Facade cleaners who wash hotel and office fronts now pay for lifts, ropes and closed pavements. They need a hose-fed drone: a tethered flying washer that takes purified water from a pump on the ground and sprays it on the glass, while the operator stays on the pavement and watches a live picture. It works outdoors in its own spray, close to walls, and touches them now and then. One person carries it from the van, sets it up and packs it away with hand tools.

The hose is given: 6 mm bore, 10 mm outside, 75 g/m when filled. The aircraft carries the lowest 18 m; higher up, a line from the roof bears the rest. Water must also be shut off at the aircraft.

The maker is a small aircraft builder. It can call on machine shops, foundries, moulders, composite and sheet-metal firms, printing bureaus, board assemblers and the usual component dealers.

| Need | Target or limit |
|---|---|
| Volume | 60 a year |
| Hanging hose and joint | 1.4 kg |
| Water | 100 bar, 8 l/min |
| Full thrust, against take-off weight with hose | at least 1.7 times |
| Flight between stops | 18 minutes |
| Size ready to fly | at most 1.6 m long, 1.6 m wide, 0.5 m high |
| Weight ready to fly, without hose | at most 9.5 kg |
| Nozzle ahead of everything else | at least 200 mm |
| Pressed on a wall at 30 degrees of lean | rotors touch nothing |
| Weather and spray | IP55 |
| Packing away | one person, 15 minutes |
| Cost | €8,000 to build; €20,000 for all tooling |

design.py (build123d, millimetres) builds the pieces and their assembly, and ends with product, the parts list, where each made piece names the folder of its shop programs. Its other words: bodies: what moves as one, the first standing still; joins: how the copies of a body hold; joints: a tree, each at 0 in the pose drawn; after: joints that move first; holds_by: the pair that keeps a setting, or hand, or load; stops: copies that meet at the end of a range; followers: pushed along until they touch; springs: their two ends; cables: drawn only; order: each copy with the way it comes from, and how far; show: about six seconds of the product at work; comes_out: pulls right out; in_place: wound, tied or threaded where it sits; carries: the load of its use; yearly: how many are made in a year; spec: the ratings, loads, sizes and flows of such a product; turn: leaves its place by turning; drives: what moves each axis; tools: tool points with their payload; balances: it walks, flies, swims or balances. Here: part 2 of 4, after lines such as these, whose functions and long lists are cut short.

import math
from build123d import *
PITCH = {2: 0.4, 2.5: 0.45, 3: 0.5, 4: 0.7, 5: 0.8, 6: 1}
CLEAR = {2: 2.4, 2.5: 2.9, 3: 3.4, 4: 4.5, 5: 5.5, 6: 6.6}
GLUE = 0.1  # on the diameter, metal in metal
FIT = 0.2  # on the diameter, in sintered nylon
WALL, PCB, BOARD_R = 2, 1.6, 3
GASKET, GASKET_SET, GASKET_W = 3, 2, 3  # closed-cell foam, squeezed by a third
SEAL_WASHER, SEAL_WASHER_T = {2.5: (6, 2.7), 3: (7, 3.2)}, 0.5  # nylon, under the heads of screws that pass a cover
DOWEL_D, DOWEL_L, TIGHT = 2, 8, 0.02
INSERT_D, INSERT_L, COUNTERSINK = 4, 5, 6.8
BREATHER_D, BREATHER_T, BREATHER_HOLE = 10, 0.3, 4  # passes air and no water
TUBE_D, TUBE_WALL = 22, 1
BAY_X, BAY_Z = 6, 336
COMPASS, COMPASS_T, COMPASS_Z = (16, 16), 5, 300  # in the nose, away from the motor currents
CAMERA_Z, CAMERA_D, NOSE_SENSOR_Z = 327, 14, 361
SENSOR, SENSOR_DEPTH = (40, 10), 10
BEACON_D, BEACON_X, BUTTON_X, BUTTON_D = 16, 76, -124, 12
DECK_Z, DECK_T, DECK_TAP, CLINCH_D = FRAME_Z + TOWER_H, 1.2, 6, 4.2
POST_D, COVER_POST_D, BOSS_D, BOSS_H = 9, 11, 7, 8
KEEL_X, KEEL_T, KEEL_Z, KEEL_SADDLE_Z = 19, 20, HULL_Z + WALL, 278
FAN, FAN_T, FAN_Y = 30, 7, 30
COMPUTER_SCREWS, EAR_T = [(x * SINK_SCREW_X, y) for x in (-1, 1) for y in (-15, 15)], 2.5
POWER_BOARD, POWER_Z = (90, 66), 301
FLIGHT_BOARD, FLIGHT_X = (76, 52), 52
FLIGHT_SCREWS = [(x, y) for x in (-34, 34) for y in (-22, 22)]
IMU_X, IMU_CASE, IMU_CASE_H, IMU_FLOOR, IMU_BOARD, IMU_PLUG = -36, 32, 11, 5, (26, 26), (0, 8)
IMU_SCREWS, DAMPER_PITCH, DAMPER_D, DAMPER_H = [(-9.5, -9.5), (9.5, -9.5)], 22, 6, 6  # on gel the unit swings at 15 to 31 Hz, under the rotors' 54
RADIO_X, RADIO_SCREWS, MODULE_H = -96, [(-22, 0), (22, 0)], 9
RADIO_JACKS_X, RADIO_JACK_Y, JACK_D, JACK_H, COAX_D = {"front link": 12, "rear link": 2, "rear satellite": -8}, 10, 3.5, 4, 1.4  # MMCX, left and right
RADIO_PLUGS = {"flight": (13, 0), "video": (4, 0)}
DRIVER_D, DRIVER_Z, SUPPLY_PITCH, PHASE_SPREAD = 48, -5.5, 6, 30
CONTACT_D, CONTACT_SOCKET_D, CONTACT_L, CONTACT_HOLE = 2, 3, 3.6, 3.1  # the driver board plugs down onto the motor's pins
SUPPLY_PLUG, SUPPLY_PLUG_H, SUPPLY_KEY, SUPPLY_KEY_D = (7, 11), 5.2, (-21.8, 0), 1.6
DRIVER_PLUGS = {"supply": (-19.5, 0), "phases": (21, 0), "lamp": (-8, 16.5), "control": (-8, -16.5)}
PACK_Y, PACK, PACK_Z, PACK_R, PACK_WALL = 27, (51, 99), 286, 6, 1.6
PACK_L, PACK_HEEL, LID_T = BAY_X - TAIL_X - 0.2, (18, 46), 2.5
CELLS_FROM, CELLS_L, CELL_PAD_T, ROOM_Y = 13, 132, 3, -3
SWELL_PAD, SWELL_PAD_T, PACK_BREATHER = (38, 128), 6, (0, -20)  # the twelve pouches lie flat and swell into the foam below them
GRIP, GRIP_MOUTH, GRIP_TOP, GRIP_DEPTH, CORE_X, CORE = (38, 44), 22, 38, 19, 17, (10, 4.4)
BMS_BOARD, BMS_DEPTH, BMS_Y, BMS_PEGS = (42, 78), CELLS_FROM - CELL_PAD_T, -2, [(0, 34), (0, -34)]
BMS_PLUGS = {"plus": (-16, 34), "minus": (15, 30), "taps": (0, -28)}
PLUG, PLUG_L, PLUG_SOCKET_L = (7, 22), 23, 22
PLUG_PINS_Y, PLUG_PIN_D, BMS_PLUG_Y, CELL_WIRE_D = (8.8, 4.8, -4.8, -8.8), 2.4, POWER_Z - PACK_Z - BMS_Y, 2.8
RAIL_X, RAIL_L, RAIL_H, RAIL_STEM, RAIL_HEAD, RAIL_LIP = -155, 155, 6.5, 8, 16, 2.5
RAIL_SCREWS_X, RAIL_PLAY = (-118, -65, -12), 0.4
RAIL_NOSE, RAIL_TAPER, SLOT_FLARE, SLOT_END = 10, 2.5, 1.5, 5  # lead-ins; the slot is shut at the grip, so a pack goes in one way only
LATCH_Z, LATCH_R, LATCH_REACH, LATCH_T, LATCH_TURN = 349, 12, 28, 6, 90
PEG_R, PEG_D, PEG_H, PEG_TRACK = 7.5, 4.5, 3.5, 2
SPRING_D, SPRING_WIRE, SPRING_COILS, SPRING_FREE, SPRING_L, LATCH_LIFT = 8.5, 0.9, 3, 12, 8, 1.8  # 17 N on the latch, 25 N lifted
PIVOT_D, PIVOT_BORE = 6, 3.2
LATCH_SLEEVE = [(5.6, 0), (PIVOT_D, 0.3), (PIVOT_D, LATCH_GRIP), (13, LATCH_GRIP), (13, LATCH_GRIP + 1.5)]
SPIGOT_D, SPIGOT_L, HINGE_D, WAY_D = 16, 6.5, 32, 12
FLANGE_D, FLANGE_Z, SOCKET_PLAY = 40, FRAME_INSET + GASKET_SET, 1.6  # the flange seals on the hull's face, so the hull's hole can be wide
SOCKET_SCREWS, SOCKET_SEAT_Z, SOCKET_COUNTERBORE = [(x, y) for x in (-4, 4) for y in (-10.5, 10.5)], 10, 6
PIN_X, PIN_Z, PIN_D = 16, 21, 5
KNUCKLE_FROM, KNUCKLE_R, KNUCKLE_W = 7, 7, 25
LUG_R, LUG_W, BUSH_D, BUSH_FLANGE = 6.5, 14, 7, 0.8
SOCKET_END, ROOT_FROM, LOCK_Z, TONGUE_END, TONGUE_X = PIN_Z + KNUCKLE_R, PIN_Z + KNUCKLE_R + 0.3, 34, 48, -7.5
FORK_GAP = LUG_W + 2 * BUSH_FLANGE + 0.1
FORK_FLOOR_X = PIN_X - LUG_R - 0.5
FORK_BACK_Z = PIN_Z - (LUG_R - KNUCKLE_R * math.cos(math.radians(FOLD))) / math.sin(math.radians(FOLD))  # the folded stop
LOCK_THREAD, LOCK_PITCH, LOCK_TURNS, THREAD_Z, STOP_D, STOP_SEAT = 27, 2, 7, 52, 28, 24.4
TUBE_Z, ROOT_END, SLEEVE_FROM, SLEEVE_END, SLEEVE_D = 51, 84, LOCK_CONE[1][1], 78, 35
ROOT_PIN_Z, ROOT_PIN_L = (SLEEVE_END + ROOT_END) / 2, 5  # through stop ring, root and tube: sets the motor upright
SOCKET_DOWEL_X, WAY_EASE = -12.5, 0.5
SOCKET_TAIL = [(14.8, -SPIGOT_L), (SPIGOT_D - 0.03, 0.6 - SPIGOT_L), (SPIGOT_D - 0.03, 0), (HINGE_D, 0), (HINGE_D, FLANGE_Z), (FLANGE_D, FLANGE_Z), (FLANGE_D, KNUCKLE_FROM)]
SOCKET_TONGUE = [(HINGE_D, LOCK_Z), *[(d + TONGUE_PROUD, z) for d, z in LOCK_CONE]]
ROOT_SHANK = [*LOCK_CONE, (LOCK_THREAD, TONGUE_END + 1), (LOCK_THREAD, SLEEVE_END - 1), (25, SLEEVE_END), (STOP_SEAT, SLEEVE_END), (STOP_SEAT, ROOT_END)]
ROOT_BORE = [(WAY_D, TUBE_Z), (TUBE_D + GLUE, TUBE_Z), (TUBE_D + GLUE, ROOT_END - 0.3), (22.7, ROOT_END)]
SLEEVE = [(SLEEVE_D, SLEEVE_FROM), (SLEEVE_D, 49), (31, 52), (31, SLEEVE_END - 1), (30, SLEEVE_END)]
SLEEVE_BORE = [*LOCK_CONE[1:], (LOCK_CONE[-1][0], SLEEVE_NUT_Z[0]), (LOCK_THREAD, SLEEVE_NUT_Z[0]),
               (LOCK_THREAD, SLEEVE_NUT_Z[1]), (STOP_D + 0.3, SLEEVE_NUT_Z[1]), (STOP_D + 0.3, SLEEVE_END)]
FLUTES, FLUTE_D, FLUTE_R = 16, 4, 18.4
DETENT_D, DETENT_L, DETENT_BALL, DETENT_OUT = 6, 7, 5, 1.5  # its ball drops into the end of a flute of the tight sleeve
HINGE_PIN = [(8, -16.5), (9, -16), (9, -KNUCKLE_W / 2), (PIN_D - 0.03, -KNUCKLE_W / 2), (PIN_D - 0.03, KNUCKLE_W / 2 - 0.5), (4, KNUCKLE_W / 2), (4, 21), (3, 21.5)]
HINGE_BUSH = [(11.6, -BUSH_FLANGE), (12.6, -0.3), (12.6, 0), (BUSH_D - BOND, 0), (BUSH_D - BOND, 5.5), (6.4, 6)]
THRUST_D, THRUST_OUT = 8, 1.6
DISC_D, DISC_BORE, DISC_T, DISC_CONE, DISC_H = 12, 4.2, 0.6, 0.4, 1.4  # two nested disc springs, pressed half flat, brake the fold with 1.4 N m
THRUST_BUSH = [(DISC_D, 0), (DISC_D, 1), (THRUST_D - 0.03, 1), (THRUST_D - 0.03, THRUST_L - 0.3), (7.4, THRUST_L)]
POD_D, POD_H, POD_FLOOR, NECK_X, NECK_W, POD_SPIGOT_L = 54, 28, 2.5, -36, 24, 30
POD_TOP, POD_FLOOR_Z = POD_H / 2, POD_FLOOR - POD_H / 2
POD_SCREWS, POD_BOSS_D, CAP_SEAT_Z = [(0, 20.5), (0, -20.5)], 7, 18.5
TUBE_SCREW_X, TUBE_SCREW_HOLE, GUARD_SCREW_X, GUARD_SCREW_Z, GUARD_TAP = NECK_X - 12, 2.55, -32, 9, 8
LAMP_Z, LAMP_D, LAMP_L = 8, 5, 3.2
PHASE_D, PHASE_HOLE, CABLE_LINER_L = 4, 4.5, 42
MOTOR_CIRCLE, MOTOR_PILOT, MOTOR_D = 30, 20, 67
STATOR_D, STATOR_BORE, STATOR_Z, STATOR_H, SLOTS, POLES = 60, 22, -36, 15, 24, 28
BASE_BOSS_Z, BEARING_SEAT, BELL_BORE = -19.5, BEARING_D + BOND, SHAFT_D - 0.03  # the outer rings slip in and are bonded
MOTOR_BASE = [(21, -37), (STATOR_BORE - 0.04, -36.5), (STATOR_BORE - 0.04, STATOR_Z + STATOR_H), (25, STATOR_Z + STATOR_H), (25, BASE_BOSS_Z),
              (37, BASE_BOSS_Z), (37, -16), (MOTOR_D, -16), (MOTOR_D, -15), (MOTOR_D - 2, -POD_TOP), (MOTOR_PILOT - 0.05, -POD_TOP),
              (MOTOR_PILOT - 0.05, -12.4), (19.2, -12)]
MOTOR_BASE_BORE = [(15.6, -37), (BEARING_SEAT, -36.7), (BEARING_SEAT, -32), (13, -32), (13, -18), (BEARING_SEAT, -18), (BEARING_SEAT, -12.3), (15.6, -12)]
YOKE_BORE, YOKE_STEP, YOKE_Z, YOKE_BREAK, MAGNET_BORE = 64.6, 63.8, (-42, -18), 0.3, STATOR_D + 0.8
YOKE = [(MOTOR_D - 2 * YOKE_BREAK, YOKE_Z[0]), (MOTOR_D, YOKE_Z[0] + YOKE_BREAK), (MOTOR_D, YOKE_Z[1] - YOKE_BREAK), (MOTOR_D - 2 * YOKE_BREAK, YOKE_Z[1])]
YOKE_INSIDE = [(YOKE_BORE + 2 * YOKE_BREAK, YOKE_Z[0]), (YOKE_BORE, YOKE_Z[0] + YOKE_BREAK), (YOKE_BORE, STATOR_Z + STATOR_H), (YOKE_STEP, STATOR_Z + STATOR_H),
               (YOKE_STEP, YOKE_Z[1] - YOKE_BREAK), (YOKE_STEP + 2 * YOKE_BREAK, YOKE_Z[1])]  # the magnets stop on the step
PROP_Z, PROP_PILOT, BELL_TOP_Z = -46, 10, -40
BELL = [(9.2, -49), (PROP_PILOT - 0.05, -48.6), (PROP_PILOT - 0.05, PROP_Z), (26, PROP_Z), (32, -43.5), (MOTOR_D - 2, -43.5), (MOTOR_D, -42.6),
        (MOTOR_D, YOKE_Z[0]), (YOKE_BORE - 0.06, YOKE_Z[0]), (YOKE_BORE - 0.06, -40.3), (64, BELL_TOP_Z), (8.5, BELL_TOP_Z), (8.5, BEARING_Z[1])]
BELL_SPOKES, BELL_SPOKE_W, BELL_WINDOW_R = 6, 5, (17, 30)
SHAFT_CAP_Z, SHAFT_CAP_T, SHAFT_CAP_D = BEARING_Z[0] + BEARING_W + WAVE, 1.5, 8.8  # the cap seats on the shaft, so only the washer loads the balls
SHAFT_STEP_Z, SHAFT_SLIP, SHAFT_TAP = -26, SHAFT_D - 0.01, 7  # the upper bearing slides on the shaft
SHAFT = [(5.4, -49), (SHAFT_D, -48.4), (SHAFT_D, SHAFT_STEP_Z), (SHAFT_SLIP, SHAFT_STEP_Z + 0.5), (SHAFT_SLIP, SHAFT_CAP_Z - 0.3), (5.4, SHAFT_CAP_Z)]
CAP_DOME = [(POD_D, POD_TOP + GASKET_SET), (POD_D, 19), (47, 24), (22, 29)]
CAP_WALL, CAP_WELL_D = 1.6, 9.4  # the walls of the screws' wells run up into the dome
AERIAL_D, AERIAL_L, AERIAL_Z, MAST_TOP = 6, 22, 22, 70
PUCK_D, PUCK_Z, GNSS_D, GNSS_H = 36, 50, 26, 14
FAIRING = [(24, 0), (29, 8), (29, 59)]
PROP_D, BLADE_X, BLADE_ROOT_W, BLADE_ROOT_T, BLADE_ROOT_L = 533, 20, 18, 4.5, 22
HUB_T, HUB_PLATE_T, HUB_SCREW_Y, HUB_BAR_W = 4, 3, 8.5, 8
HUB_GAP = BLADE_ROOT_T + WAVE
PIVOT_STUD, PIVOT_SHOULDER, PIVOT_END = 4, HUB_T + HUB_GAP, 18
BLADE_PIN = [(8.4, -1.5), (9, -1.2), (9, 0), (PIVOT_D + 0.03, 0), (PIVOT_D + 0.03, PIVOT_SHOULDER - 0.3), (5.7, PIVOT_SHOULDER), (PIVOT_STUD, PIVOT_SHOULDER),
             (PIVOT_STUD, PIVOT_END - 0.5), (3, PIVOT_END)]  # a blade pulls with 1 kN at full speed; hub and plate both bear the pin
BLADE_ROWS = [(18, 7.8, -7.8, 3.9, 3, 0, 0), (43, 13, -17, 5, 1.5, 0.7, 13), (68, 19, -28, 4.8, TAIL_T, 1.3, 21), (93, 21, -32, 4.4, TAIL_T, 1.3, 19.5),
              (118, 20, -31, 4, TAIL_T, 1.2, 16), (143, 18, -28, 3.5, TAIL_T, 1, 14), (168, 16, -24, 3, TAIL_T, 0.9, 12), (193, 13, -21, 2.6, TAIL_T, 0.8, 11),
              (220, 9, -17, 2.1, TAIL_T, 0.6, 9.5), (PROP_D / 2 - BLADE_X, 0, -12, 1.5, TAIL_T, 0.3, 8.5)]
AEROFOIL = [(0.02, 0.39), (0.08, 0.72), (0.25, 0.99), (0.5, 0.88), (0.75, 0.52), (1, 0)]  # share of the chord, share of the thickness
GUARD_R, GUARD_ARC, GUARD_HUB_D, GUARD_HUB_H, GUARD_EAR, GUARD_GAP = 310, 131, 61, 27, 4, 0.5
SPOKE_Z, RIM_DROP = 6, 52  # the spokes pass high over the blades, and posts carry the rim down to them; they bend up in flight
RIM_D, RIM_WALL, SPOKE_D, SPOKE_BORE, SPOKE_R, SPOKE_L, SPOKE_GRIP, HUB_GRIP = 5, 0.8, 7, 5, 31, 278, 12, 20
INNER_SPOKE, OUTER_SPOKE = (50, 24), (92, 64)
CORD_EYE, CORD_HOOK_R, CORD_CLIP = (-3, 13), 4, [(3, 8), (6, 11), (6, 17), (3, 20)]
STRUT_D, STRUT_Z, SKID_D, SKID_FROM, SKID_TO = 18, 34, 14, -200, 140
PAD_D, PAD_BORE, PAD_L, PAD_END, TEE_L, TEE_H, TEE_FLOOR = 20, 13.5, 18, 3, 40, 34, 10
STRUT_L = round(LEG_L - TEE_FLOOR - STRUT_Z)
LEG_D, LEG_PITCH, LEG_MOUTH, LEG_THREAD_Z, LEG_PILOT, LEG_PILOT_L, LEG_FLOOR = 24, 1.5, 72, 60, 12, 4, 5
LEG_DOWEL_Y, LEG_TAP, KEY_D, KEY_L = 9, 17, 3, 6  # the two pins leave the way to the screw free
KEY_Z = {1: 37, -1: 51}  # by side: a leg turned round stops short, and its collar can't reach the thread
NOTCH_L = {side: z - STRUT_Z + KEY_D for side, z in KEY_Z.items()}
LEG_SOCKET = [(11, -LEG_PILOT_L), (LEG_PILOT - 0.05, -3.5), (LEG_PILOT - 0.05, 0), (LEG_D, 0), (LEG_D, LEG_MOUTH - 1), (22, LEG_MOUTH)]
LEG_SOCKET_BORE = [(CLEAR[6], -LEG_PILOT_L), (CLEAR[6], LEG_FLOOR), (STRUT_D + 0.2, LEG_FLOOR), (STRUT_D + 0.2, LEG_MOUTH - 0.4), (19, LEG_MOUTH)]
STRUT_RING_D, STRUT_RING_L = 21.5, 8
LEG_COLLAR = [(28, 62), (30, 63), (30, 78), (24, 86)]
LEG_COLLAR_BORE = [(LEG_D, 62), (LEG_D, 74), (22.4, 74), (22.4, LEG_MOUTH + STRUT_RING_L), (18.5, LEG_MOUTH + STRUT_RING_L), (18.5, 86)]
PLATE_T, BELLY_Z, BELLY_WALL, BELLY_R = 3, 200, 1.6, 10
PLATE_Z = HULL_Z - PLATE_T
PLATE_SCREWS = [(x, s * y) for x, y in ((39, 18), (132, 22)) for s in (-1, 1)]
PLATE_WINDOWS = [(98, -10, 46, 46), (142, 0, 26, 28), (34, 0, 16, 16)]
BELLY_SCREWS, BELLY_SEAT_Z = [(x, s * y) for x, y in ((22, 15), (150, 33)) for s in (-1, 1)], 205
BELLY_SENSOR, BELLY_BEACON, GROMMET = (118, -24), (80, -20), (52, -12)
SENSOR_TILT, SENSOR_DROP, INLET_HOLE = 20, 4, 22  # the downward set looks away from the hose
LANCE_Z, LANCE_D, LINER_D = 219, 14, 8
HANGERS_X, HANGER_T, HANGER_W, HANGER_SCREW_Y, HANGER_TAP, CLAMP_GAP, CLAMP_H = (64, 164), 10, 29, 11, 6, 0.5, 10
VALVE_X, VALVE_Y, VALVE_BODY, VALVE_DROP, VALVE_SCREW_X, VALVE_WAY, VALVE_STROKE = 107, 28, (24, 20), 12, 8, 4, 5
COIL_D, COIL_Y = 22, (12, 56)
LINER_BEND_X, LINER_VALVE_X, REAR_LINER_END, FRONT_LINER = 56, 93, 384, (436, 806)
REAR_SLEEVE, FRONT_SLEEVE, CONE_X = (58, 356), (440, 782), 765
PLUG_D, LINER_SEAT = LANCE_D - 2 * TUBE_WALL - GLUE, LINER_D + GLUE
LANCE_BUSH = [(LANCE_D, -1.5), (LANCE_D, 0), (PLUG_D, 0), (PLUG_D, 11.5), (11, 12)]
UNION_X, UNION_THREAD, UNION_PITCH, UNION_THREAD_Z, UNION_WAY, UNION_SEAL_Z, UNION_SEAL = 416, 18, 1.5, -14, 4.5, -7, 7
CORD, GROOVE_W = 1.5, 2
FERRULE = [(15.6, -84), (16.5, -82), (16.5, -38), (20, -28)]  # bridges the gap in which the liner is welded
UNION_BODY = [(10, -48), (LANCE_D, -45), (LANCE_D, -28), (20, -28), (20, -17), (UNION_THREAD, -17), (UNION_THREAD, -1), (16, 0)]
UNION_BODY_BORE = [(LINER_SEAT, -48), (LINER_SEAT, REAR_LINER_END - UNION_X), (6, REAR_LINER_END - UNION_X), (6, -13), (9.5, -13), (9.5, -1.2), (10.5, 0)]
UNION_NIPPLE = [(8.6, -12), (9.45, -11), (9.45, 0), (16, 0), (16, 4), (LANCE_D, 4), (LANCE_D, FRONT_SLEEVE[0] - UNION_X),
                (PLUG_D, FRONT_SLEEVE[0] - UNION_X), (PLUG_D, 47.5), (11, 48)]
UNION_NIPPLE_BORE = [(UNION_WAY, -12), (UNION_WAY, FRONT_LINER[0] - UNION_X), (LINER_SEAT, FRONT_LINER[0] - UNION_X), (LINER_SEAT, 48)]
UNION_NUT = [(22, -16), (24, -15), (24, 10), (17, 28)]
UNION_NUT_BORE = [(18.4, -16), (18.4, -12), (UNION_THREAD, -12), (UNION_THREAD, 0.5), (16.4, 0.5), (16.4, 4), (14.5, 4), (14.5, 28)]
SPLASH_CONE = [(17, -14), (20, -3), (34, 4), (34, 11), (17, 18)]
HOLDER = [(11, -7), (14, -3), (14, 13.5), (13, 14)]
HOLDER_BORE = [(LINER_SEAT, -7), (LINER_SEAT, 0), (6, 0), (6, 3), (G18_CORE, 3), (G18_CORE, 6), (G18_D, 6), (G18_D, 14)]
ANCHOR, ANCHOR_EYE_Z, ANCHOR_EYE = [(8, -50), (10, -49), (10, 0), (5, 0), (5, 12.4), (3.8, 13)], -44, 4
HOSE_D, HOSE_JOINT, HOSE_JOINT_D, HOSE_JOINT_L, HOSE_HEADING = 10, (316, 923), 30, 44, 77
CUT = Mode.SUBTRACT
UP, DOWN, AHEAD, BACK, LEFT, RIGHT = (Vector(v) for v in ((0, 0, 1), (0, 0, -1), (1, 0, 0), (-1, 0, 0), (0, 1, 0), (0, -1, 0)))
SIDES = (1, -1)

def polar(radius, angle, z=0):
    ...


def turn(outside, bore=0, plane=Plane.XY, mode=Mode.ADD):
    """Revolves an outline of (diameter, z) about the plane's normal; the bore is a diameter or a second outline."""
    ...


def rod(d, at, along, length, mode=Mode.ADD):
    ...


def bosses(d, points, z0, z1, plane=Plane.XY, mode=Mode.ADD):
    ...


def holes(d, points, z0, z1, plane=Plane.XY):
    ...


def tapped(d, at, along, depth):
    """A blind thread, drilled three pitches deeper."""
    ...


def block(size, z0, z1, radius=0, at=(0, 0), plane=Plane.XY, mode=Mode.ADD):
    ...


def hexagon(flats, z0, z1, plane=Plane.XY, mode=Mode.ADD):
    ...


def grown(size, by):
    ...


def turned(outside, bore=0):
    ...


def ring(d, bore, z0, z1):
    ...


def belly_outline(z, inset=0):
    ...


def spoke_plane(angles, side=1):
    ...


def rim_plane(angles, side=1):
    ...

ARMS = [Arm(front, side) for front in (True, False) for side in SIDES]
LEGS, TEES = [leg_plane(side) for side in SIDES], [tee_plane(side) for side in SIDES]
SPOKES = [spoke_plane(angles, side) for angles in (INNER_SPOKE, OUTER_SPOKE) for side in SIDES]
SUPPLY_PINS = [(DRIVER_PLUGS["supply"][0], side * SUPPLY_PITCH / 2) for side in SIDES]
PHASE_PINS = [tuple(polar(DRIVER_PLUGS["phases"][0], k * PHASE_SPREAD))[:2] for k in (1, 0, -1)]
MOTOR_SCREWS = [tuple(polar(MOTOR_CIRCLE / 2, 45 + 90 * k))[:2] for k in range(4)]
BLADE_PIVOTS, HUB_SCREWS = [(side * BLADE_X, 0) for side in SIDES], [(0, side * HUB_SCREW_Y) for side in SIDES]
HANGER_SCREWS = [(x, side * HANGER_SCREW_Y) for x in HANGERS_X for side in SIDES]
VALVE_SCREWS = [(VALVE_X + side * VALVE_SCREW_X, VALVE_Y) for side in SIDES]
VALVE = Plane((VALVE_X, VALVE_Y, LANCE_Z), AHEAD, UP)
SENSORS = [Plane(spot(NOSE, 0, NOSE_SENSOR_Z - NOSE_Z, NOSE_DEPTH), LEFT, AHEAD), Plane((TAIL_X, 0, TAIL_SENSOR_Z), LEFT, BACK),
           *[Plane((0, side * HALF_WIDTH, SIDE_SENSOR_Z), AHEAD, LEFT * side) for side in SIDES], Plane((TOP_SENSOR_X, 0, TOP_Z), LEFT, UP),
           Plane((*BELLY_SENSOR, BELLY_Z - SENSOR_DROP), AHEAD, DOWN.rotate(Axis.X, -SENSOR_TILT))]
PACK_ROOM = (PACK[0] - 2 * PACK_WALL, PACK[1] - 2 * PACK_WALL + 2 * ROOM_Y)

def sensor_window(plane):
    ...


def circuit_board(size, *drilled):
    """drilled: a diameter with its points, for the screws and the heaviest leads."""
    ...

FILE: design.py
def make_flight_board():
    return circuit_board(FLIGHT_BOARD, (2.7, FLIGHT_SCREWS))


def make_inertial_board():
    return circuit_board(IMU_BOARD, (2.2, IMU_SCREWS))


def make_battery_board():
    return circuit_board(BMS_BOARD, (2.7, BMS_PEGS), (PLUG_PIN_D, [(0, BMS_PLUG_Y + y) for y in PLUG_PINS_Y]),
                         (CELL_WIRE_D, [BMS_PLUGS["plus"], BMS_PLUGS["minus"]]))


def make_driver_board():
    with BuildPart() as board:
        bosses(DRIVER_D, [(0, 0)], 0, PCB)
        holes(2.7, POD_SCREWS, 0, PCB)
        holes(CONTACT_HOLE, SUPPLY_PINS + PHASE_PINS, 0, PCB)
        holes(SUPPLY_KEY_D, [SUPPLY_KEY], 0, PCB)
    return board.part


# ---------------------------------------------------------------- batteries

def slot_section(z, flare=0):
    """The pack hangs on the rail's lips; the play lies beside and under the head."""
    lip, head, stem = RAIL_LIP - RAIL_H + flare, RAIL_HEAD / 2 + RAIL_PLAY + flare, RAIL_STEM / 2 + RAIL_PLAY + flare
    half = [(head, -RAIL_H - RAIL_PLAY), (head, lip), (stem, lip), (stem, 0)]
    with BuildSketch(Plane.XY.offset(z)) as section:
        with Locations((0, BAY_Z - PACK_Z)):
            Polygon(*half, *[(-x, y) for x, y in half[::-1]], align=None)
    return section.sketch


def rail_slot():
    extrude(slot_section(0), SLOT_END - PACK_L, mode=CUT)
    loft([slot_section(-RAIL_NOSE), slot_section(0, SLOT_FLARE)], mode=CUT)


def make_battery_rail():
    with BuildPart() as rail:
        for width, height in ((RAIL_HEAD, RAIL_LIP), (RAIL_STEM, RAIL_H)):
            half = [(RAIL_X + RAIL_L, width / 2), (RAIL_X + RAIL_NOSE, width / 2), (RAIL_X, width / 2 - RAIL_TAPER)]
            with BuildSketch(Plane.XY.offset(-RAIL_H)):
                Polygon(*half, *[(x, -y) for x, y in half[::-1]], align=None)
            extrude(amount=height)
        holes(3, [(x, 0) for x in RAIL_SCREWS_X], -RAIL_H, 0)
    return rail.part


def make_battery_case():
    with BuildPart() as case:
        block(PACK, -PACK_L, -LID_T)
        heel = case.edges().filter_by(Axis.X).group_by(Axis.Z)[0].sort_by(Axis.Y)[0]
        chamfer(heel, *PACK_HEEL, reference=case.faces().sort_by(Axis.Y)[0])
        fillet([e for e in case.edges() - case.edges().group_by(Axis.Z)[-1] if abs(e.center().X) > 1], PACK_R)
        block(PACK_ROOM, -CELLS_FROM - CELLS_L, 0, PACK_R - PACK_WALL, (0, ROOM_Y), mode=CUT)
        block((GRIP[0], GRIP_MOUTH), -PACK_L, GRIP_DEPTH - PACK_L, 4, (0, GRIP_TOP - GRIP_MOUTH / 2), mode=CUT)  # finger grip, undercut below
        block(GRIP, 3 - PACK_L, GRIP_DEPTH - PACK_L, 4, (0, GRIP_TOP - GRIP[1] / 2), mode=CUT)
        for side in SIDES:
            block(CORE, -CELLS_FROM - CELLS_L, 0, 2, (side * CORE_X, PACK[1] / 2 - PACK_WALL - CORE[1] / 2), mode=CUT)
        rail_slot()
    return case.part


def make_battery_lid():
    """Goes on last, over the plug, once the leads are soldered from the open side; its pegs locate the board."""
    posts = [(x, y + BMS_Y) for x, y in BMS_PEGS]
    with BuildPart() as lid:
        block(PACK, -LID_T, 0, PACK_R)
        chamfer(lid.edges().group_by(Axis.Z)[-1], 1)
        block(grown(PACK_ROOM, -FIT), -LID_T - 4, -LID_T, PACK_R - PACK_WALL, (0, ROOM_Y))
        block(grown(PACK_ROOM, -3), -LID_T - 4, -LID_T, 3, (0, ROOM_Y), mode=CUT)
        bosses(5.5, posts, PCB - BMS_DEPTH, -LID_T)
        bosses(2.4, posts, -BMS_DEPTH, PCB - BMS_DEPTH)
        chamfer(lid.edges().group_by(Axis.Z)[0], 0.4)
        holes(BREATHER_HOLE, [PACK_BREATHER], -LID_T, 0)
        holes(BREATHER_D + 1, [PACK_BREATHER], -3 * BREATHER_T, 0)
        block(grown(PLUG, FIT), -LID_T, 0, 1.5, (0, POWER_Z - PACK_Z), mode=CUT)
        rail_slot()
    return lid.part


def make_cell_pad():
    """Keeps the board and its pins' tails off the cells."""
    with BuildPart() as pad:
        block(grown(BMS_BOARD, 2), 0, CELL_PAD_T, 3)
        holes(5, [BMS_PLUGS["plus"], BMS_PLUGS["minus"]], 0, CELL_PAD_T)
        block((32, 5), 0, CELL_PAD_T, 2, BMS_PLUGS["taps"], mode=CUT)
        block(grown(PLUG, 1), 0, CELL_PAD_T, 2, (0, BMS_PLUG_Y), mode=CUT)
    return pad.part


def make_swell_pad():
    with BuildPart() as pad:
        block(SWELL_PAD, 0, SWELL_PAD_T, 3)
    return pad.part


def make_latch():
    """Pull, then turn: shut or open, the spring drops a deep pocket over the hull's peg."""
    play, stop = math.degrees(FIT / PEG_R), LATCH_T + SPRING_L - LATCH_LIFT
    with BuildPart() as latch:
        with BuildSketch() as outline:
            Rectangle(LATCH_REACH, 2 * LATCH_R, align=(Align.MIN, Align.CENTER))
            fillet(outline.vertices().group_by(Axis.X)[-1], 3)
            Circle(LATCH_R)
        extrude(amount=LATCH_T)
        chamfer(latch.edges().group_by(Axis.Z)[0], 0.8)  # rides up onto the packs
        block((LATCH_REACH - 7, 4), LATCH_T, LATCH_T + 8, 1.5, (LATCH_REACH / 2 + 2.5, 0))  # rib, with a bead to pull it by
        block((LATCH_REACH - 9, 7), LATCH_T + 8, LATCH_T + 10.5, 2, (LATCH_REACH / 2 + 4, 0))
        bosses(15, [(0, 0)], LATCH_T, stop)
        holes(LATCH_SLEEVE[-1][0] + 1, [(0, 0)], stop, LATCH_T + 8)
        holes(SPRING_D + 0.7, [(0, 0)], LATCH_T, stop)
        holes(PIVOT_D + 2 * FIT, [(0, 0)], 0, LATCH_T)
        with BuildSketch():  # the hull's peg ends the turn both ways
            with BuildLine(mode=Mode.PRIVATE):
                track = CenterArc((0, 0), PEG_R, 180 + play - LATCH_TURN, LATCH_TURN - 2 * play)
            SlotArc(track, PEG_D + 2 * FIT)
        extrude(amount=PEG_TRACK, mode=CUT)
        holes(PEG_D + FIT, [polar(PEG_R, 180 - angle) for angle in (0, LATCH_TURN)], 0, PEG_H + 0.5)
    return latch.part


def make_latch_spring():
    return ring(SPRING_D, SPRING_D - 2 * SPRING_WIRE, 0, SPRING_L)


def make_latch_sleeve():
    return turned(LATCH_SLEEVE, PIVOT_BORE)


# ---------------------------------------------------------------- arms

def collar_with_ear(z, reach, width, radius):
    with BuildSketch(Plane.XY.offset(z)) as section:
        Circle(HINGE_D / 2)
        Rectangle(reach, width, align=(Align.MIN, Align.CENTER))
        fillet(section.vertices().group_by(Axis.X)[-2], radius)
        Circle(WAY_D / 2, mode=CUT)
    return section.sketch


def make_arm_socket():
    """The fixed half of the hinge. The open arm lies against its tongue, and the sleeve's cone grips both."""
    with BuildPart() as socket:
        turn([*SOCKET_TAIL, (HINGE_D, KNUCKLE_FROM), *SOCKET_TONGUE], WAY_D)
        block((HINGE_D, HINGE_D), SOCKET_END, TONGUE_END, at=(TONGUE_X + HINGE_D / 2, 0), mode=CUT)
        extrude(collar_with_ear(KNUCKLE_FROM, PIN_X + KNUCKLE_R, KNUCKLE_W, 5.5), SOCKET_END - KNUCKLE_FROM)
        fillet(socket.edges().filter_by(Axis.Y).group_by(Axis.X)[-1].sort_by(Axis.Z)[-1], KNUCKLE_R)
        with BuildSketch(Plane.YZ.offset(FORK_FLOOR_X)):
            with Locations((0, FORK_BACK_Z)):
                Rectangle(FORK_GAP, PIN_Z, align=(Align.CENTER, Align.MIN))
                with GridLocations(FORK_GAP - 4.5, 0, 2, 1):  # cutter reliefs
                    Circle(2.25)
        extrude(amount=PIN_X, mode=CUT)
        turn([(WAY_D, SOCKET_END - WAY_EASE), (WAY_D + 2 * WAY_EASE, SOCKET_END)], mode=CUT)  # the leads bend over this edge
        rod(PIN_D, (PIN_X, 0, PIN_Z), RIGHT, KNUCKLE_W / 2, CUT)
        rod(THRUST_D, (PIN_X, 0, PIN_Z), LEFT, KNUCKLE_W / 2, CUT)
        holes(CLEAR[3], SOCKET_SCREWS, 0, SOCKET_SEAT_Z)
        holes(SOCKET_COUNTERBORE, SOCKET_SCREWS, SOCKET_SEAT_Z, SOCKET_END)
        holes(DOWEL_D - TIGHT, [(SOCKET_DOWEL_X, 0)], 0, DOWEL_L / 2 + 1)
    return socket.part


def make_socket_gasket():
    return ring(FLANGE_D, HINGE_D, 0, GASKET)


def make_arm_root():
    with BuildPart() as root:
        turn([(HINGE_D, ROOT_FROM), (HINGE_D, LOCK_Z)] + ROOT_SHANK, [(WAY_D, ROOT_FROM)] + ROOT_BORE)
        extrude(collar_with_ear(ROOT_FROM, PIN_X + LUG_R, LUG_W, 2.5), LOCK_Z - ROOT_FROM)
        block((HINGE_D, HINGE_D), ROOT_FROM, TONGUE_END + 0.5, at=(TONGUE_X - HINGE_D / 2, 0), mode=CUT)
        with BuildSketch(Plane.XZ):
            with Locations((PIN_X, PIN_Z)):
                Circle(LUG_R)
                Rectangle(2 * LUG_R, LOCK_Z - PIN_Z, align=(Align.CENTER, Align.MIN))
                Circle(BUSH_D / 2, mode=CUT)
        extrude(amount=LUG_W / 2, both=True)
        turn([(WAY_D + 2 * WAY_EASE, ROOT_FROM), (WAY_D, ROOT_FROM + WAY_EASE)], mode=CUT)
        rod(DETENT_D - TIGHT, (FLUTE_R, 0, LOCK_Z), DOWN, DETENT_L, CUT)
        rod(DOWEL_D + 0.05, (0, 0, ROOT_PIN_Z), LEFT, STOP_D, CUT)
    return root.part


def make_hinge_bush():
    return turned(HINGE_BUSH, PIN_D)


def make_thrust_bush():
    """Slides in one cheek of the fork, and presses the lug against the other."""
    return turned(THRUST_BUSH, PIN_D)


def make_lock_sleeve():
    with BuildPart() as sleeve:
        turn(SLEEVE, SLEEVE_BORE)
        with BuildSketch(Plane.XY.offset(LOCK_Z)):
            with PolarLocations(FLUTE_R, FLUTES):
                Circle(FLUTE_D / 2)
        extrude(amount=SLEEVE_END - LOCK_Z, mode=CUT)
    return sleeve.part


def make_stop_ring():
    with BuildPart() as stop:
        turn([(STOP_D, SLEEVE_END), (STOP_D, ROOT_END)], STOP_SEAT + GLUE)
        rod(DOWEL_D - TIGHT, (0, 0, ROOT_PIN_Z), LEFT, STOP_D, CUT)
    return stop.part


def arm_tube(left, right):
    """Z runs along the arm, from the motor's shaft. One pin hole serves the left arm, the other the right."""
    with BuildPart() as tube:
        turn([(TUBE_D, TUBE_Z - left.reach), (TUBE_D, NECK_X)], TUBE_D - 2 * TUBE_WALL)
        rod(TUBE_SCREW_HOLE, (0, 0, TUBE_SCREW_X), LEFT, TUBE_D, CUT)
        for arm in (left, right):
            rod(DOWEL_D + 0.05, (0, 0, ROOT_PIN_Z - arm.reach), arm.pin_way, TUBE_D, CUT)
    return tube.part


def make_front_tube():
    return arm_tube(*ARMS[:2])


def make_rear_tube():
    return arm_tube(*ARMS[2:])


def make_arm_fairing():
    with BuildPart() as fairing:
        turn(FAIRING, TUBE_D + FIT)
        rod(6, (0, 0, FAIRING[-1][1] + TUBE_SCREW_X - NECK_X), LEFT, TUBE_D, CUT)
    return fairing.part


def pod_outline(z, neck_gap=0):
    with BuildSketch(Plane.XY.offset(z)) as outline:
        Circle(POD_D / 2)
        Rectangle(-NECK_X, NECK_W + 2 * neck_gap, align=(Align.MAX, Align.CENTER))
        fillet(outline.vertices().group_by(Axis.X)[1], 5.5)
    return outline.sketch


def make_pod():
    with BuildPart() as pod:
        extrude(pod_outline(-POD_TOP), POD_H)
        rod(TUBE_D - 2 * TUBE_WALL - GLUE, (NECK_X, 0, 0), BACK, POD_SPIGOT_L)
        chamfer(pod.edges().sort_by(Axis.X)[0], 0.4)
        holes(POD_D - 2 * WALL, [(0, 0)], DRIVER_Z, POD_TOP)
        with BuildSketch(Plane.XY.offset(POD_FLOOR_Z)) as well:  # leaves two ledges for the driver board
            Circle(POD_D / 2 - WALL - 0.5)
            Rectangle(POD_D, 2 * POD_SCREWS[0][1] - POD_BOSS_D, mode=Mode.INTERSECT)
            fillet([v for v in well.vertices() if abs(v.Y) > 1], 5.5)
        extrude(amount=DRIVER_Z - POD_FLOOR_Z, mode=CUT)
        rod(WAY_D, (0, 0, 0), BACK, POD_SPIGOT_L - NECK_X, CUT)
        holes(MOTOR_PILOT, [(0, 0)], -POD_TOP, POD_FLOOR_Z)
        holes(CLEAR[3], MOTOR_SCREWS, -POD_TOP, POD_FLOOR_Z)
        holes(PHASE_HOLE, PHASE_PINS, -POD_TOP, POD_FLOOR_Z)
        holes(2.5, POD_SCREWS, -POD_TOP, DRIVER_Z)
        holes(2.5, [(TUBE_SCREW_X, 0)], 0, POD_TOP)
        for side in SIDES:
            tapped(3, (GUARD_SCREW_X, side * NECK_W / 2, GUARD_SCREW_Z), RIGHT * side, GUARD_TAP)
        rod(LAMP_D + GLUE, (0, 0, LAMP_Z), AHEAD, POD_D, CUT)
    return pod.part


def cap_form(inset):
    """The dome's skin, or the room within it."""
    (outer, rim), _, _, (_, crown) = CAP_DOME
    edge = [(d / 2 - inset, z - inset) for d, z in CAP_DOME[1:]]
    with BuildPart() as form:
        with BuildSketch(Plane.XZ):
            with BuildLine():
                Spline(*edge)
                Polyline(edge[-1], (0, crown - inset), (0, rim + inset / 2), (outer / 2 - inset, rim + inset / 2), edge[0])
            make_face()
        revolve()
    return form.part


def cap_dome():
    """What both pod caps share: the dome, its lip, and two posts that hold the driver board down."""
    (outer, rim), _, _, (_, crown) = CAP_DOME
    with BuildPart() as room:
        add(cap_form(CAP_WALL))
        bosses(CAP_WELL_D, POD_SCREWS, rim, crown, mode=CUT)
    with BuildPart() as dome:
        add(cap_form(0))
        add(room.part, mode=CUT)
        bosses(outer - 2 * WALL - 2 * FIT, [(0, 0)], rim - 4, rim)
        holes(outer - 7, [(0, 0)], rim - 4, rim + 1)
        bosses(5.5, POD_SCREWS, DRIVER_Z + PCB, rim)
        bosses(7.6, POD_SCREWS, rim - 4, rim)
        bosses(CAP_WELL_D, POD_SCREWS, rim, CAP_SEAT_Z + 6.5)
        holes(CLEAR[2.5], POD_SCREWS, DRIVER_Z, crown)
        holes(SEAL_WASHER[2.5][0] + 0.6, POD_SCREWS, CAP_SEAT_Z, crown)
    return dome.part


def make_front_cap():
    with BuildPart() as cap:
        add(cap_dome())
        turn([(10, AERIAL_Z), (10, 28), (21, 28), (15, 36), (11, MAST_TOP)])
        fillet(cap.edges().sort_by(Axis.Z)[-1], 4)
        holes(AERIAL_D + FIT, [(0, 0)], AERIAL_Z, AERIAL_Z + AERIAL_L)
    return cap.part


def make_rear_cap():
    with BuildPart() as cap:
        add(cap_dome())
        turn([(10, AERIAL_Z), (10, 28), (21, 28), (20, 41), (PUCK_D, PUCK_Z - 4), (PUCK_D, PUCK_Z - 3), (PUCK_D - 3.4, PUCK_Z - 3), (PUCK_D - 3.4, PUCK_Z)])
        holes(AERIAL_D + FIT, [(0, 0)], AERIAL_Z, AERIAL_Z + AERIAL_L)
        holes(3, [(-7, 0)], AERIAL_Z, PUCK_Z)  # for the satellite antenna's lead
    return cap.part


def make_antenna_dome():
    with BuildPart() as dome:
        turn([(PUCK_D, PUCK_Z - 3), (PUCK_D - 1, MAST_TOP)])
        fillet(dome.edges().sort_by(Axis.Z)[-1], 6)
        offset(amount=-1.6, openings=dome.faces().sort_by(Axis.Z)[0])
    return dome.part


def make_pod_gasket():
    return ring(POD_D, POD_D - 2 * WALL, 0, GASKET)


# ---------------------------------------------------------------- motors and propellers

def make_motor_base():
    with BuildPart() as base:
        turn(MOTOR_BASE, MOTOR_BASE_BORE)
        holes(3, MOTOR_SCREWS, BASE_BOSS_Z, -POD_TOP)
        holes(PHASE_D, PHASE_PINS, BASE_BOSS_Z, -POD_TOP)
    return base.part


def make_bell():
    with BuildPart() as bell:
        turn(BELL, BELL_BORE)
        with BuildSketch(Plane.XY.offset(PROP_Z)) as windows:
            Circle(BELL_WINDOW_R[1])
            Circle(BELL_WINDOW_R[0], mode=CUT)
            with PolarLocations(MOTOR_D / 4, BELL_SPOKES):
                Rectangle(MOTOR_D / 2, BELL_SPOKE_W, mode=CUT)
            fillet(windows.vertices(), 3.5)
        extrude(amount=BELL_TOP_Z - PROP_Z, mode=CUT)
        holes(3, HUB_SCREWS, PROP_Z, BELL_TOP_Z)
    return bell.part


def make_rotor_yoke():
    return turned(YOKE, YOKE_INSIDE)


def make_motor_shaft():
    with BuildPart() as shaft:
        turn(SHAFT)
        tapped(3, (0, 0, SHAFT[-1][1]), DOWN, SHAFT_TAP)
    return shaft.part


def make_shaft_cap():
    return ring(SHAFT_CAP_D, PIVOT_BORE, 0, SHAFT_CAP_T)


def hub_outline():
    with BuildSketch() as outline:
        SlotCenterToCenter(2 * BLADE_X, BLADE_ROOT_W)
        Circle(HUB_SCREW_Y + HUB_BAR_W / 2 + 1)
        fillet([v for v in outline.vertices() if abs(v.X) < BLADE_X - 1], 6)
    return outline.sketch


def make_propeller_hub():
    with BuildPart() as hub:
        extrude(hub_outline(), -HUB_T)
        bosses(HUB_BAR_W, HUB_SCREWS, -HUB_T - HUB_GAP, -HUB_T)
        holes(PROP_PILOT, [(0, 0)], -HUB_T - HUB_GAP, 0)
        holes(CLEAR[3], HUB_SCREWS, -HUB_T - HUB_GAP, 0)
        holes(PIVOT_D, BLADE_PIVOTS, -HUB_T, 0)
    return hub.part


def make_hub_plate():
    with BuildPart() as plate:
        extrude(hub_outline(), HUB_PLATE_T)
        holes(CLEAR[3], HUB_SCREWS, 0, HUB_PLATE_T)
        holes(PIVOT_STUD + 0.05, BLADE_PIVOTS, 0, HUB_PLATE_T)
    return plate.part


def make_blade_pivot():
    return turned(BLADE_PIN)

def blade(spin):
    """A twisted aerofoil along X from its pivot, round at the nose and thin at the tail. Blades are paired within 0.05 g, and each rotor is balanced."""
    outline = [(share, rise, 1) for share, rise in AEROFOIL[::-1]] + [(0, 0, 0)] + [(share, rise, -1) for share, rise in AEROFOIL]
    with BuildPart() as piece:
        for x, lead, trail, thickness, edge, camber, twist in BLADE_ROWS:
            def point(share, rise, side):
                y, half = lead + (trail - lead) * share, ((thickness - 0.3 * edge) * rise + edge * share) / 2
                return spin * y, y * math.tan(math.radians(twist)) + 4 * camber * share * (1 - share) + side * half
            with BuildSketch(Plane.YZ.offset(x)):
                with BuildLine():
                    Spline(*[point(*station) for station in outline])
                    Line(point(*outline[-1]), point(*outline[0]))
                make_face()
        loft()
        with BuildSketch():
            Circle(BLADE_ROOT_W / 2)
            Rectangle(BLADE_ROOT_L, BLADE_ROOT_W, align=(Align.MIN, Align.CENTER))
            Circle((PIVOT_D + FIT) / 2, mode=CUT)
        extrude(amount=BLADE_ROOT_T / 2, both=True)
    return piece.part


def make_blade_ccw():
    return blade(1)


def make_blade_cw():
    return blade(-1)


# ---------------------------------------------------------------- guards

def make_guard_hub():
    """A slit collar: it stands on the motor's base, and two screws draw its ears toward the pod's neck."""
    top = GUARD_HUB_H - POD_TOP
    with BuildPart() as hub:
        bosses(GUARD_HUB_D, [(0, 0)], -POD_TOP, top)
        block((-NECK_X, NECK_W + 2 * GUARD_EAR), -POD_TOP, top, at=(NECK_X / 2, 0))
        for spoke in SPOKES:
            bosses(SPOKE_D + 4, [(0, 0)], -5, HUB_GRIP, spoke)
            with BuildSketch(Plane(spoke.origin, spoke.z_dir, spoke.y_dir)):  # gusset
                Polygon((-5, 0), (-5, -POD_TOP - SPOKE_Z), (1, -POD_TOP - SPOKE_Z), (HUB_GRIP - 1, -SPOKE_D), (HUB_GRIP - 1, 0), align=None)
            extrude(amount=1.5, both=True)
            holes(SPOKE_D + FIT, [(0, 0)], 0, HUB_GRIP, spoke)
        extrude(pod_outline(-POD_TOP, GUARD_GAP), GUARD_HUB_H, mode=CUT)
        holes(CLEAR[3], [(GUARD_SCREW_X, GUARD_SCREW_Z)], -NECK_W, NECK_W, Plane.XZ)
        rod(LAMP_D + 1, (0, 0, LAMP_Z), AHEAD, GUARD_HUB_D, CUT)
    return hub.part


def make_spoke():
    return ring(SPOKE_D, SPOKE_BORE, 0, SPOKE_L)


def make_guard_rim():
    with BuildPart() as rim:
        with BuildSketch(Plane.XZ):
            with Locations((GUARD_R, 0)):
                Circle(RIM_D / 2)
                Circle(RIM_D / 2 - RIM_WALL, mode=CUT)
        revolve(revolution_arc=GUARD_ARC)
    return rim.part


def rim_fitting(angles, corner):
    """A post from a spoke down to the rim, which lies in a groove that opens outward (+X). A corner has a gusset and an eye for the cord."""
    spoke = Plane(rim_plane(angles).location.inverse() * spoke_plane(angles).location)
    end = math.radians(GUARD_ARC / 2 - OUTER_SPOKE[1]) * GUARD_R + 0.5
    with BuildPart() as fitting:
        block((9, 8.4), -8, 8, 3, (-1.5, 0), Plane.XZ)
        turn([(6, 0), (11, RIM_DROP - 6), (11, RIM_DROP + 4.5), (9, RIM_DROP + 5.5)], plane=Plane((-2, 0, 0)))
        bosses(SPOKE_D + 3, [(0, 0)], SPOKE_L - SPOKE_GRIP, SPOKE_L + 2, spoke)
        if corner:
            with BuildSketch():
                Polygon((-16, 0), (-4, -13), (-4, 7), (0, 7), (0, CORD_EYE[1]), (-6, CORD_EYE[1]), align=None)
                with Locations(CORD_EYE):
                    Circle(3.5)
                    Circle(1.25, mode=CUT)
            extrude(amount=1.5, both=True)
        holes(SPOKE_D + FIT, [(0, 0)], SPOKE_L - 2 * SPOKE_GRIP, SPOKE_L, spoke)
        with BuildSketch(Plane.XZ):
            with Locations((RIM_D, 0)):
                SlotCenterToCenter(2 * RIM_D, RIM_D + FIT)
        extrude(amount=end, both=True, mode=CUT)
    return fitting.part


def make_guard_tee():
    return rim_fitting(INNER_SPOKE, False)


def make_mirrored_guard_tee():
    return mirror(make_guard_tee(), Plane.XZ)


def make_guard_corner():
    return rim_fitting(OUTER_SPOKE, True)


def make_mirrored_guard_corner():
    return mirror(make_guard_corner(), Plane.XZ)


# ---------------------------------------------------------------- legs

def make_leg_socket():
    with BuildPart() as socket:
        turn(LEG_SOCKET, LEG_SOCKET_BORE)
        for side, z in KEY_Z.items():
            rod(KEY_D - TIGHT, (0, 0, z), AHEAD * side, LEG_D, CUT)
        holes(DOWEL_D - TIGHT, [(0, LEG_DOWEL_Y)], 0, DOWEL_L / 2)
    return socket.part


def make_leg_collar():
    return turned(LEG_COLLAR, LEG_COLLAR_BORE)


def make_strut_ring():
    return ring(STRUT_RING_D, STRUT_D + GLUE, 0, STRUT_RING_L)


def make_strut():
    with BuildPart() as strut:
        turn([(STRUT_D, 0), (STRUT_D, STRUT_L)], STRUT_D - 2 * TUBE_WALL)
        for side, depth in NOTCH_L.items():  # the notches take the socket's pins
            with BuildSketch(Plane.YZ):
                SlotOverall(2 * depth, KEY_D + 0.1, rotation=90)
            extrude(amount=side * STRUT_D, mode=CUT)
    return strut.part


def make_skid():
    return ring(SKID_D, SKID_D - 2 * TUBE_WALL, SKID_FROM, SKID_TO)


def make_skid_tee():
    strut = Plane((0, 0, 0), z_dir=TEES[0].to_local_coords(LEGS[0].origin))
    with BuildPart() as tee:
        turn([(17, -TEE_L / 2), (19, -TEE_L / 3), (19, TEE_L / 3), (17, TEE_L / 2)], plane=Plane.YZ)
        turn([(16, 0), (23, TEE_FLOOR), (21.5, TEE_H)], plane=strut)
        holes(SKID_D + FIT, [(0, 0)], -TEE_L, TEE_L, Plane.YZ)
        holes(STRUT_D + FIT, [(0, 0)], TEE_FLOOR, TEE_H, strut)
    return tee.part


# ---------------------------------------------------------------- washing kit

def make_belly_plate():
    with BuildPart() as plate:
        extrude(belly_outline(0), PLATE_T)
        for x, y, *size in PLATE_WINDOWS:
            block(size, 0, PLATE_T, 5, (x, y), mode=CUT)
        holes(CLEAR[3], PLATE_SCREWS, 0, PLATE_T)
        holes(3, BELLY_SCREWS, 0, PLATE_T)
        holes(CLEAR[5], [(KEEL_X, 0)], 0, PLATE_T)
        holes(WAY_D, [GROMMET], 0, PLATE_T)
        with Locations(*[(x, y, PLATE_T) for x, y in HANGER_SCREWS + VALVE_SCREWS]):
            CounterSinkHole(CLEAR[3] / 2, COUNTERSINK / 2, counter_sink_angle=90)
    return plate.part


def make_belly_cover():
    with BuildPart() as room:
        extrude(belly_outline(BELLY_Z + BELLY_WALL, BELLY_WALL), PLATE_Z - BELLY_Z)
        fillet(room.edges().group_by(Axis.Z)[0], 6 - BELLY_WALL)
    with BuildPart() as cover:
        extrude(belly_outline(BELLY_Z), PLATE_Z - BELLY_Z)
        fillet(cover.edges().group_by(Axis.Z)[0], 6)
        block(grown(SENSOR, 5), -2 * SENSOR_DROP, 0, 5.5, plane=SENSORS[5])
        add(room.part, mode=CUT)
        bosses(POST_D, BELLY_SCREWS, BELLY_Z + 1, PLATE_Z)
        holes(CLEAR[3], BELLY_SCREWS, BELLY_Z, PLATE_Z)
        holes(6.2, BELLY_SCREWS, BELLY_Z, BELLY_SEAT_Z)
        for plane, d in ((Plane((HANGERS_X[1], 0, LANCE_Z), UP, AHEAD), LANCE_D), (Plane(VALVE.origin, UP, LEFT), COIL_D)):
            with BuildSketch(plane):
                SlotCenterPoint((d, 0), (0, 0), d + 1)
            extrude(amount=COIL_D, mode=CUT)
        holes(INLET_HOLE, [(VALVE_X, VALVE_Y)], BELLY_Z, BELLY_Z + 4)
        holes(11, [(KEEL_X, 0)], BELLY_Z, BELLY_Z + 4)
        holes(BEACON_D + 2 * FIT, [BELLY_BEACON], BELLY_Z, BELLY_Z + 4)
        sensor_window(SENSORS[5])
    return cover.part


def make_hanger():
    with BuildPart() as hanger:
        block((HANGER_T, HANGER_W), CLAMP_GAP, PLATE_Z - LANCE_Z)
        holes(LANCE_D, [(0, 0)], -HANGER_T, HANGER_T, Plane.YZ)
        for side in SIDES:
            tapped(3, (0, side * HANGER_SCREW_Y, CLAMP_GAP), UP, HANGER_TAP)
            tapped(3, (0, side * HANGER_SCREW_Y, PLATE_Z - LANCE_Z), DOWN, HANGER_TAP)
            rod(3 - PITCH[3], (0, side * HANGER_SCREW_Y, 0), UP, PLATE_Z - LANCE_Z, CUT)
    return hanger.part


def make_lance_clamp():
    with BuildPart() as clamp:
        block((HANGER_T, HANGER_W), -CLAMP_GAP - CLAMP_H, -CLAMP_GAP)
        holes(LANCE_D, [(0, 0)], -HANGER_T, HANGER_T, Plane.YZ)
        holes(CLEAR[3], [(0, side * HANGER_SCREW_Y) for side in SIDES], -CLAMP_GAP - CLAMP_H, 0)
    return clamp.part


def make_rear_liner():
    """From the valve backward, round, and forward through the rear sleeve."""
    with BuildPart() as liner:
        with BuildLine():
            Line((LINER_VALVE_X, VALVE_Y), (LINER_BEND_X, VALVE_Y))
            CenterArc((LINER_BEND_X, VALVE_Y / 2), VALVE_Y / 2, 90, 180)
            Line((LINER_BEND_X, 0), (REAR_LINER_END, 0))
        with BuildSketch(Plane((LINER_VALVE_X, VALVE_Y, 0), UP, BACK)):
            Circle(LINER_D / 2)
            Circle(LINER_D / 2 - TUBE_WALL, mode=CUT)
        sweep()
    return liner.part


def make_front_liner():
    return ring(LINER_D, LINER_D - 2 * TUBE_WALL, *FRONT_LINER)


def make_rear_lance_tube():
    return ring(LANCE_D, LANCE_D - 2 * TUBE_WALL, *REAR_SLEEVE)


def make_front_lance_tube():
    return ring(LANCE_D, LANCE_D - 2 * TUBE_WALL, *FRONT_SLEEVE)


def make_lance_bush():
    return turned(LANCE_BUSH, LINER_SEAT)


def make_lance_ferrule():
    return turned(FERRULE, LANCE_D + GLUE)


def make_union_body():
    return turned(UNION_BODY, UNION_BODY_BORE)


def make_union_nipple():
    with BuildPart() as nipple:
        turn(UNION_NIPPLE, UNION_NIPPLE_BORE)
        turn([(LANCE_D, UNION_SEAL_Z - GROOVE_W / 2), (LANCE_D, UNION_SEAL_Z + GROOVE_W / 2)], UNION_SEAL, mode=CUT)
    return nipple.part


def make_union_nut():
    return turned(UNION_NUT, UNION_NUT_BORE)


def make_splash_cone():
    return turned(SPLASH_CONE, LANCE_D + FIT)


def make_nozzle_holder():
    return turned(HOLDER, HOLDER_BORE)


def make_hose_anchor():
    with BuildPart() as anchor:
        turn(ANCHOR)
        holes(ANCHOR_EYE, [(0, ANCHOR_EYE_Z)], -HOSE_D, HOSE_D, Plane.YZ)
    return anchor.part


# ---------------------------------------------------------------- bought parts, to their catalogue sizes

HEADS = {"ISO4762": {2: (3.8, 2, 1.5), 2.5: (4.5, 2.5, 2), 3: (5.5, 3, 2.5), 4: (7, 4, 3), 6: (10, 6, 5)},
         "ISO7380": {2.5: (4.7, 1.4, 1.5), 3: (5.7, 1.65, 2)}, "ISO10642": {3: (6.72, 1.86, 2)}}  # across, high, key
SCREWS = {"Cover screw": ("ISO4762", 3, 30), "Nose screw": ("ISO4762", 3, 20), "Fork screw": ("ISO7380", 3, 10), "Keel screw": ("ISO4762", 4, 10),
          "Rail screw": ("ISO7380", 3, 10), "Power board screw": ("ISO7380", 2.5, 8), "Flight board screw": ("ISO7380", 2.5, 8),
          "Radio screw": ("ISO7380", 2.5, 8), "Computer screw": ("ISO7380", 2.5, 5), "Inertial screw": ("ISO4762", 2, 6), "Latch screw": ("ISO7380", 3, 25),
          "Tube screw": ("ISO7380", 2.5, 5), "Motor screw": ("ISO7380", 3, 8), "Shaft screw": ("ISO7380", 3, 6), "Cap screw": ("ISO4762", 2.5, 30),
          "Hub screw": ("ISO7380", 3, 16), "Hatch screw": ("ISO7380", 3, 8), "Guard screw": ("ISO7380", 3, 10), "Leg screw": ("ISO4762", 6, 20),
          "Plate screw": ("ISO7380", 3, 8), "Hanger screw": ("ISO10642", 3, 8), "Clamp screw": ("ISO4762", 3, 16), "Belly screw": ("ISO4762", 3, 35),
          "Sink screw": ("ISO7380", 2.5, 8), "Deck screw": ("ISO7380", 2.5, 6), "Socket screw": ("ISO4762", 3, 16)}


def make_screw(standard, d, length):
    across, high, key = HEADS[standard][d]
    head = {"ISO4762": [(d, 0), (across, 0), (across, 0.9 * high), (0.9 * across, high)],
            "ISO7380": [(d, 0), (across, 0), (across, 0.2 * high), (0.8 * across, 0.7 * high), (0.5 * across, high)],
            "ISO10642": [(d, -high), (across, 0)]}[standard]
    with BuildPart() as screw:
        turn([(d, -length)] + head)
        hexagon(key, head[-1][1] - 0.55 * high, head[-1][1], mode=CUT)
    return screw.part


def make_clinch_nut():
    return turned([(CLINCH_D, -0.9), (CLINCH_D, 0), (6.3, 0), (6.3, 1.5)], 3)


def make_disc_spring():
    return turned([(DISC_D, 0), (DISC_D, DISC_T)], [(DISC_BORE, DISC_CONE), (DISC_BORE, DISC_CONE + DISC_T)])


def make_cord_clip():
    """Its hook passes through a guard corner's eye; the cord leaves along Z."""
    with BuildPart() as clip:
        turn(CORD_CLIP)
        with Locations(Plane.XZ), Locations((0, CORD_HOOK_R)):
            Torus(CORD_HOOK_R, 0.5)
    return clip.part


def make_detent():
    return turned([(DETENT_D - 0.6, -DETENT_L), (DETENT_D, 0.5 - DETENT_L), (DETENT_D, 0)], [(0, -DETENT_L), (0, 1 - DETENT_L), (DETENT_BALL + 0.05, 1 - DETENT_L), (DETENT_BALL + 0.05, 0)])


def make_detent_ball():
    with BuildPart() as ball:
        Sphere(DETENT_BALL / 2)
    return ball.part


def make_shoulder_screw():
    with BuildPart() as screw:
        turn(HINGE_PIN)
        hexagon(2.5, HINGE_PIN[0][1], HINGE_PIN[0][1] + 2.5, mode=CUT)
    return screw.part


def make_lock_nut():
    with BuildPart() as nut:
        hexagon(7, 0, 3.2)
        turn([(6.6, 3.2), (5.6, 5)])
        holes(4, [(0, 0)], 0, 5)
    return nut.part


def make_o_ring(bore, cord):
    with BuildPart() as seal:
        Torus((bore + cord) / 2, cord / 2)
    return seal.part


def make_stator():
    with BuildPart() as stator:
        with BuildSketch(Plane.XY.offset(STATOR_Z)):
            Circle(STATOR_D / 2)
            Circle(STATOR_D / 2 - 1.2, mode=CUT)
            with PolarLocations(STATOR_D / 2, SLOTS, 180 / SLOTS):
                Rectangle(4, 1.6, mode=CUT)
            with PolarLocations(24, SLOTS):
                Rectangle(10.4, 2.4)
            Circle(20)
            Circle(STATOR_BORE / 2, mode=CUT)
        extrude(amount=STATOR_H)
        with BuildSketch(Plane.XY.offset(STATOR_Z - 2.5)):  # coils
            with PolarLocations(24.5, SLOTS):
                Rectangle(7, 5)
        extrude(amount=STATOR_H + 5)
    return stator.part


def make_magnet_ring():
    with BuildPart() as magnets:
        with BuildSketch(Plane.XY.offset(STATOR_Z)):
            Circle((YOKE_BORE - GLUE) / 2)
            Circle(MAGNET_BORE / 2, mode=CUT)
            with PolarLocations(MAGNET_BORE / 2, POLES):
                Rectangle(2.6, 1, mode=CUT)
        extrude(amount=STATOR_H)
    return magnets.part


def make_sensor_set():
    with BuildPart() as sensor:
        block(SENSOR, -SENSOR_DEPTH, 0, 3)
        block(grown(SENSOR, 4), 0, 1.2, 5)
        bosses(9, [(-15, 0), (15, 0)], 1.2, 2.2)
        holes(6.5, [(-15, 0), (15, 0)], 1.4, 2.2)
        block((12, 6), 0.7, 1.2, 2, mode=CUT)
    return sensor.part


def make_camera():
    with BuildPart() as camera:
        block((19, 19), -10, 0, 2)
        turn([(CAMERA_D, 0), (CAMERA_D, 6), (CAMERA_D - 1, 7)])
        holes(10, [(0, 0)], 6, 7)
    return camera.part


def make_module(plate, can, screws):
    """A shielded electronic module on a plate with screw ears."""
    with BuildPart() as module:
        block(plate, 0, EAR_T, 3)
        block(can, EAR_T, MODULE_H, 1.5)
        holes(CLEAR[2.5], screws, 0, EAR_T)
    return module.part


def make_radio():
    """Four link jacks and two satellite jacks, a serial socket for the flight board and an Ethernet socket for the picture."""
    with BuildPart() as radio:
        add(make_module((52, 30), (36, 28), RADIO_SCREWS))
        bosses(JACK_D, [(x, side * RADIO_JACK_Y) for x in RADIO_JACKS_X.values() for side in SIDES], MODULE_H, MODULE_H + JACK_H)
        for at in RADIO_PLUGS.values():
            block((4.3, 8.3), MODULE_H, MODULE_H + JACK_H, at=at)
    return radio.part


def make_compass():
    with BuildPart() as compass:
        block(COMPASS, -COMPASS_T, 0, 2)
    return compass.part


def make_supply_plug():
    """The arm's lead enters from the side; the peg lets it in one way only."""
    with BuildPart() as plug:
        block(SUPPLY_PLUG, 0, SUPPLY_PLUG_H, 1.5, DRIVER_PLUGS["supply"])
        bosses(CONTACT_D, SUPPLY_PINS, -CONTACT_L, 0)
        bosses(SUPPLY_KEY_D - FIT, [SUPPLY_KEY], -CONTACT_L, 0)
    return plug.part


def make_fan():
    with BuildPart() as fan:
        with BuildSketch():
            RectangleRounded(FAN, FAN, 2)
            Circle(FAN / 2 - 1, mode=CUT)
            Circle(7)
            with PolarLocations(10, 7):
                Rectangle(10, 1.5, rotation=30)
        extrude(amount=FAN_T / 2, both=True)
    return fan.part


def make_cells():
    with BuildPart() as cells:
        block((PACK_ROOM[0] - 1, PACK_ROOM[1] - SWELL_PAD_T), -CELLS_FROM - CELLS_L, -CELLS_FROM, 5, (0, ROOM_Y + SWELL_PAD_T / 2))
    return cells.part


def make_battery_plug():
    with BuildPart() as plug:
        block(PLUG, 0, PLUG_L, 1.5)
        chamfer(plug.edges().group_by(Axis.Z)[-1], 0.8)
    return plug.part
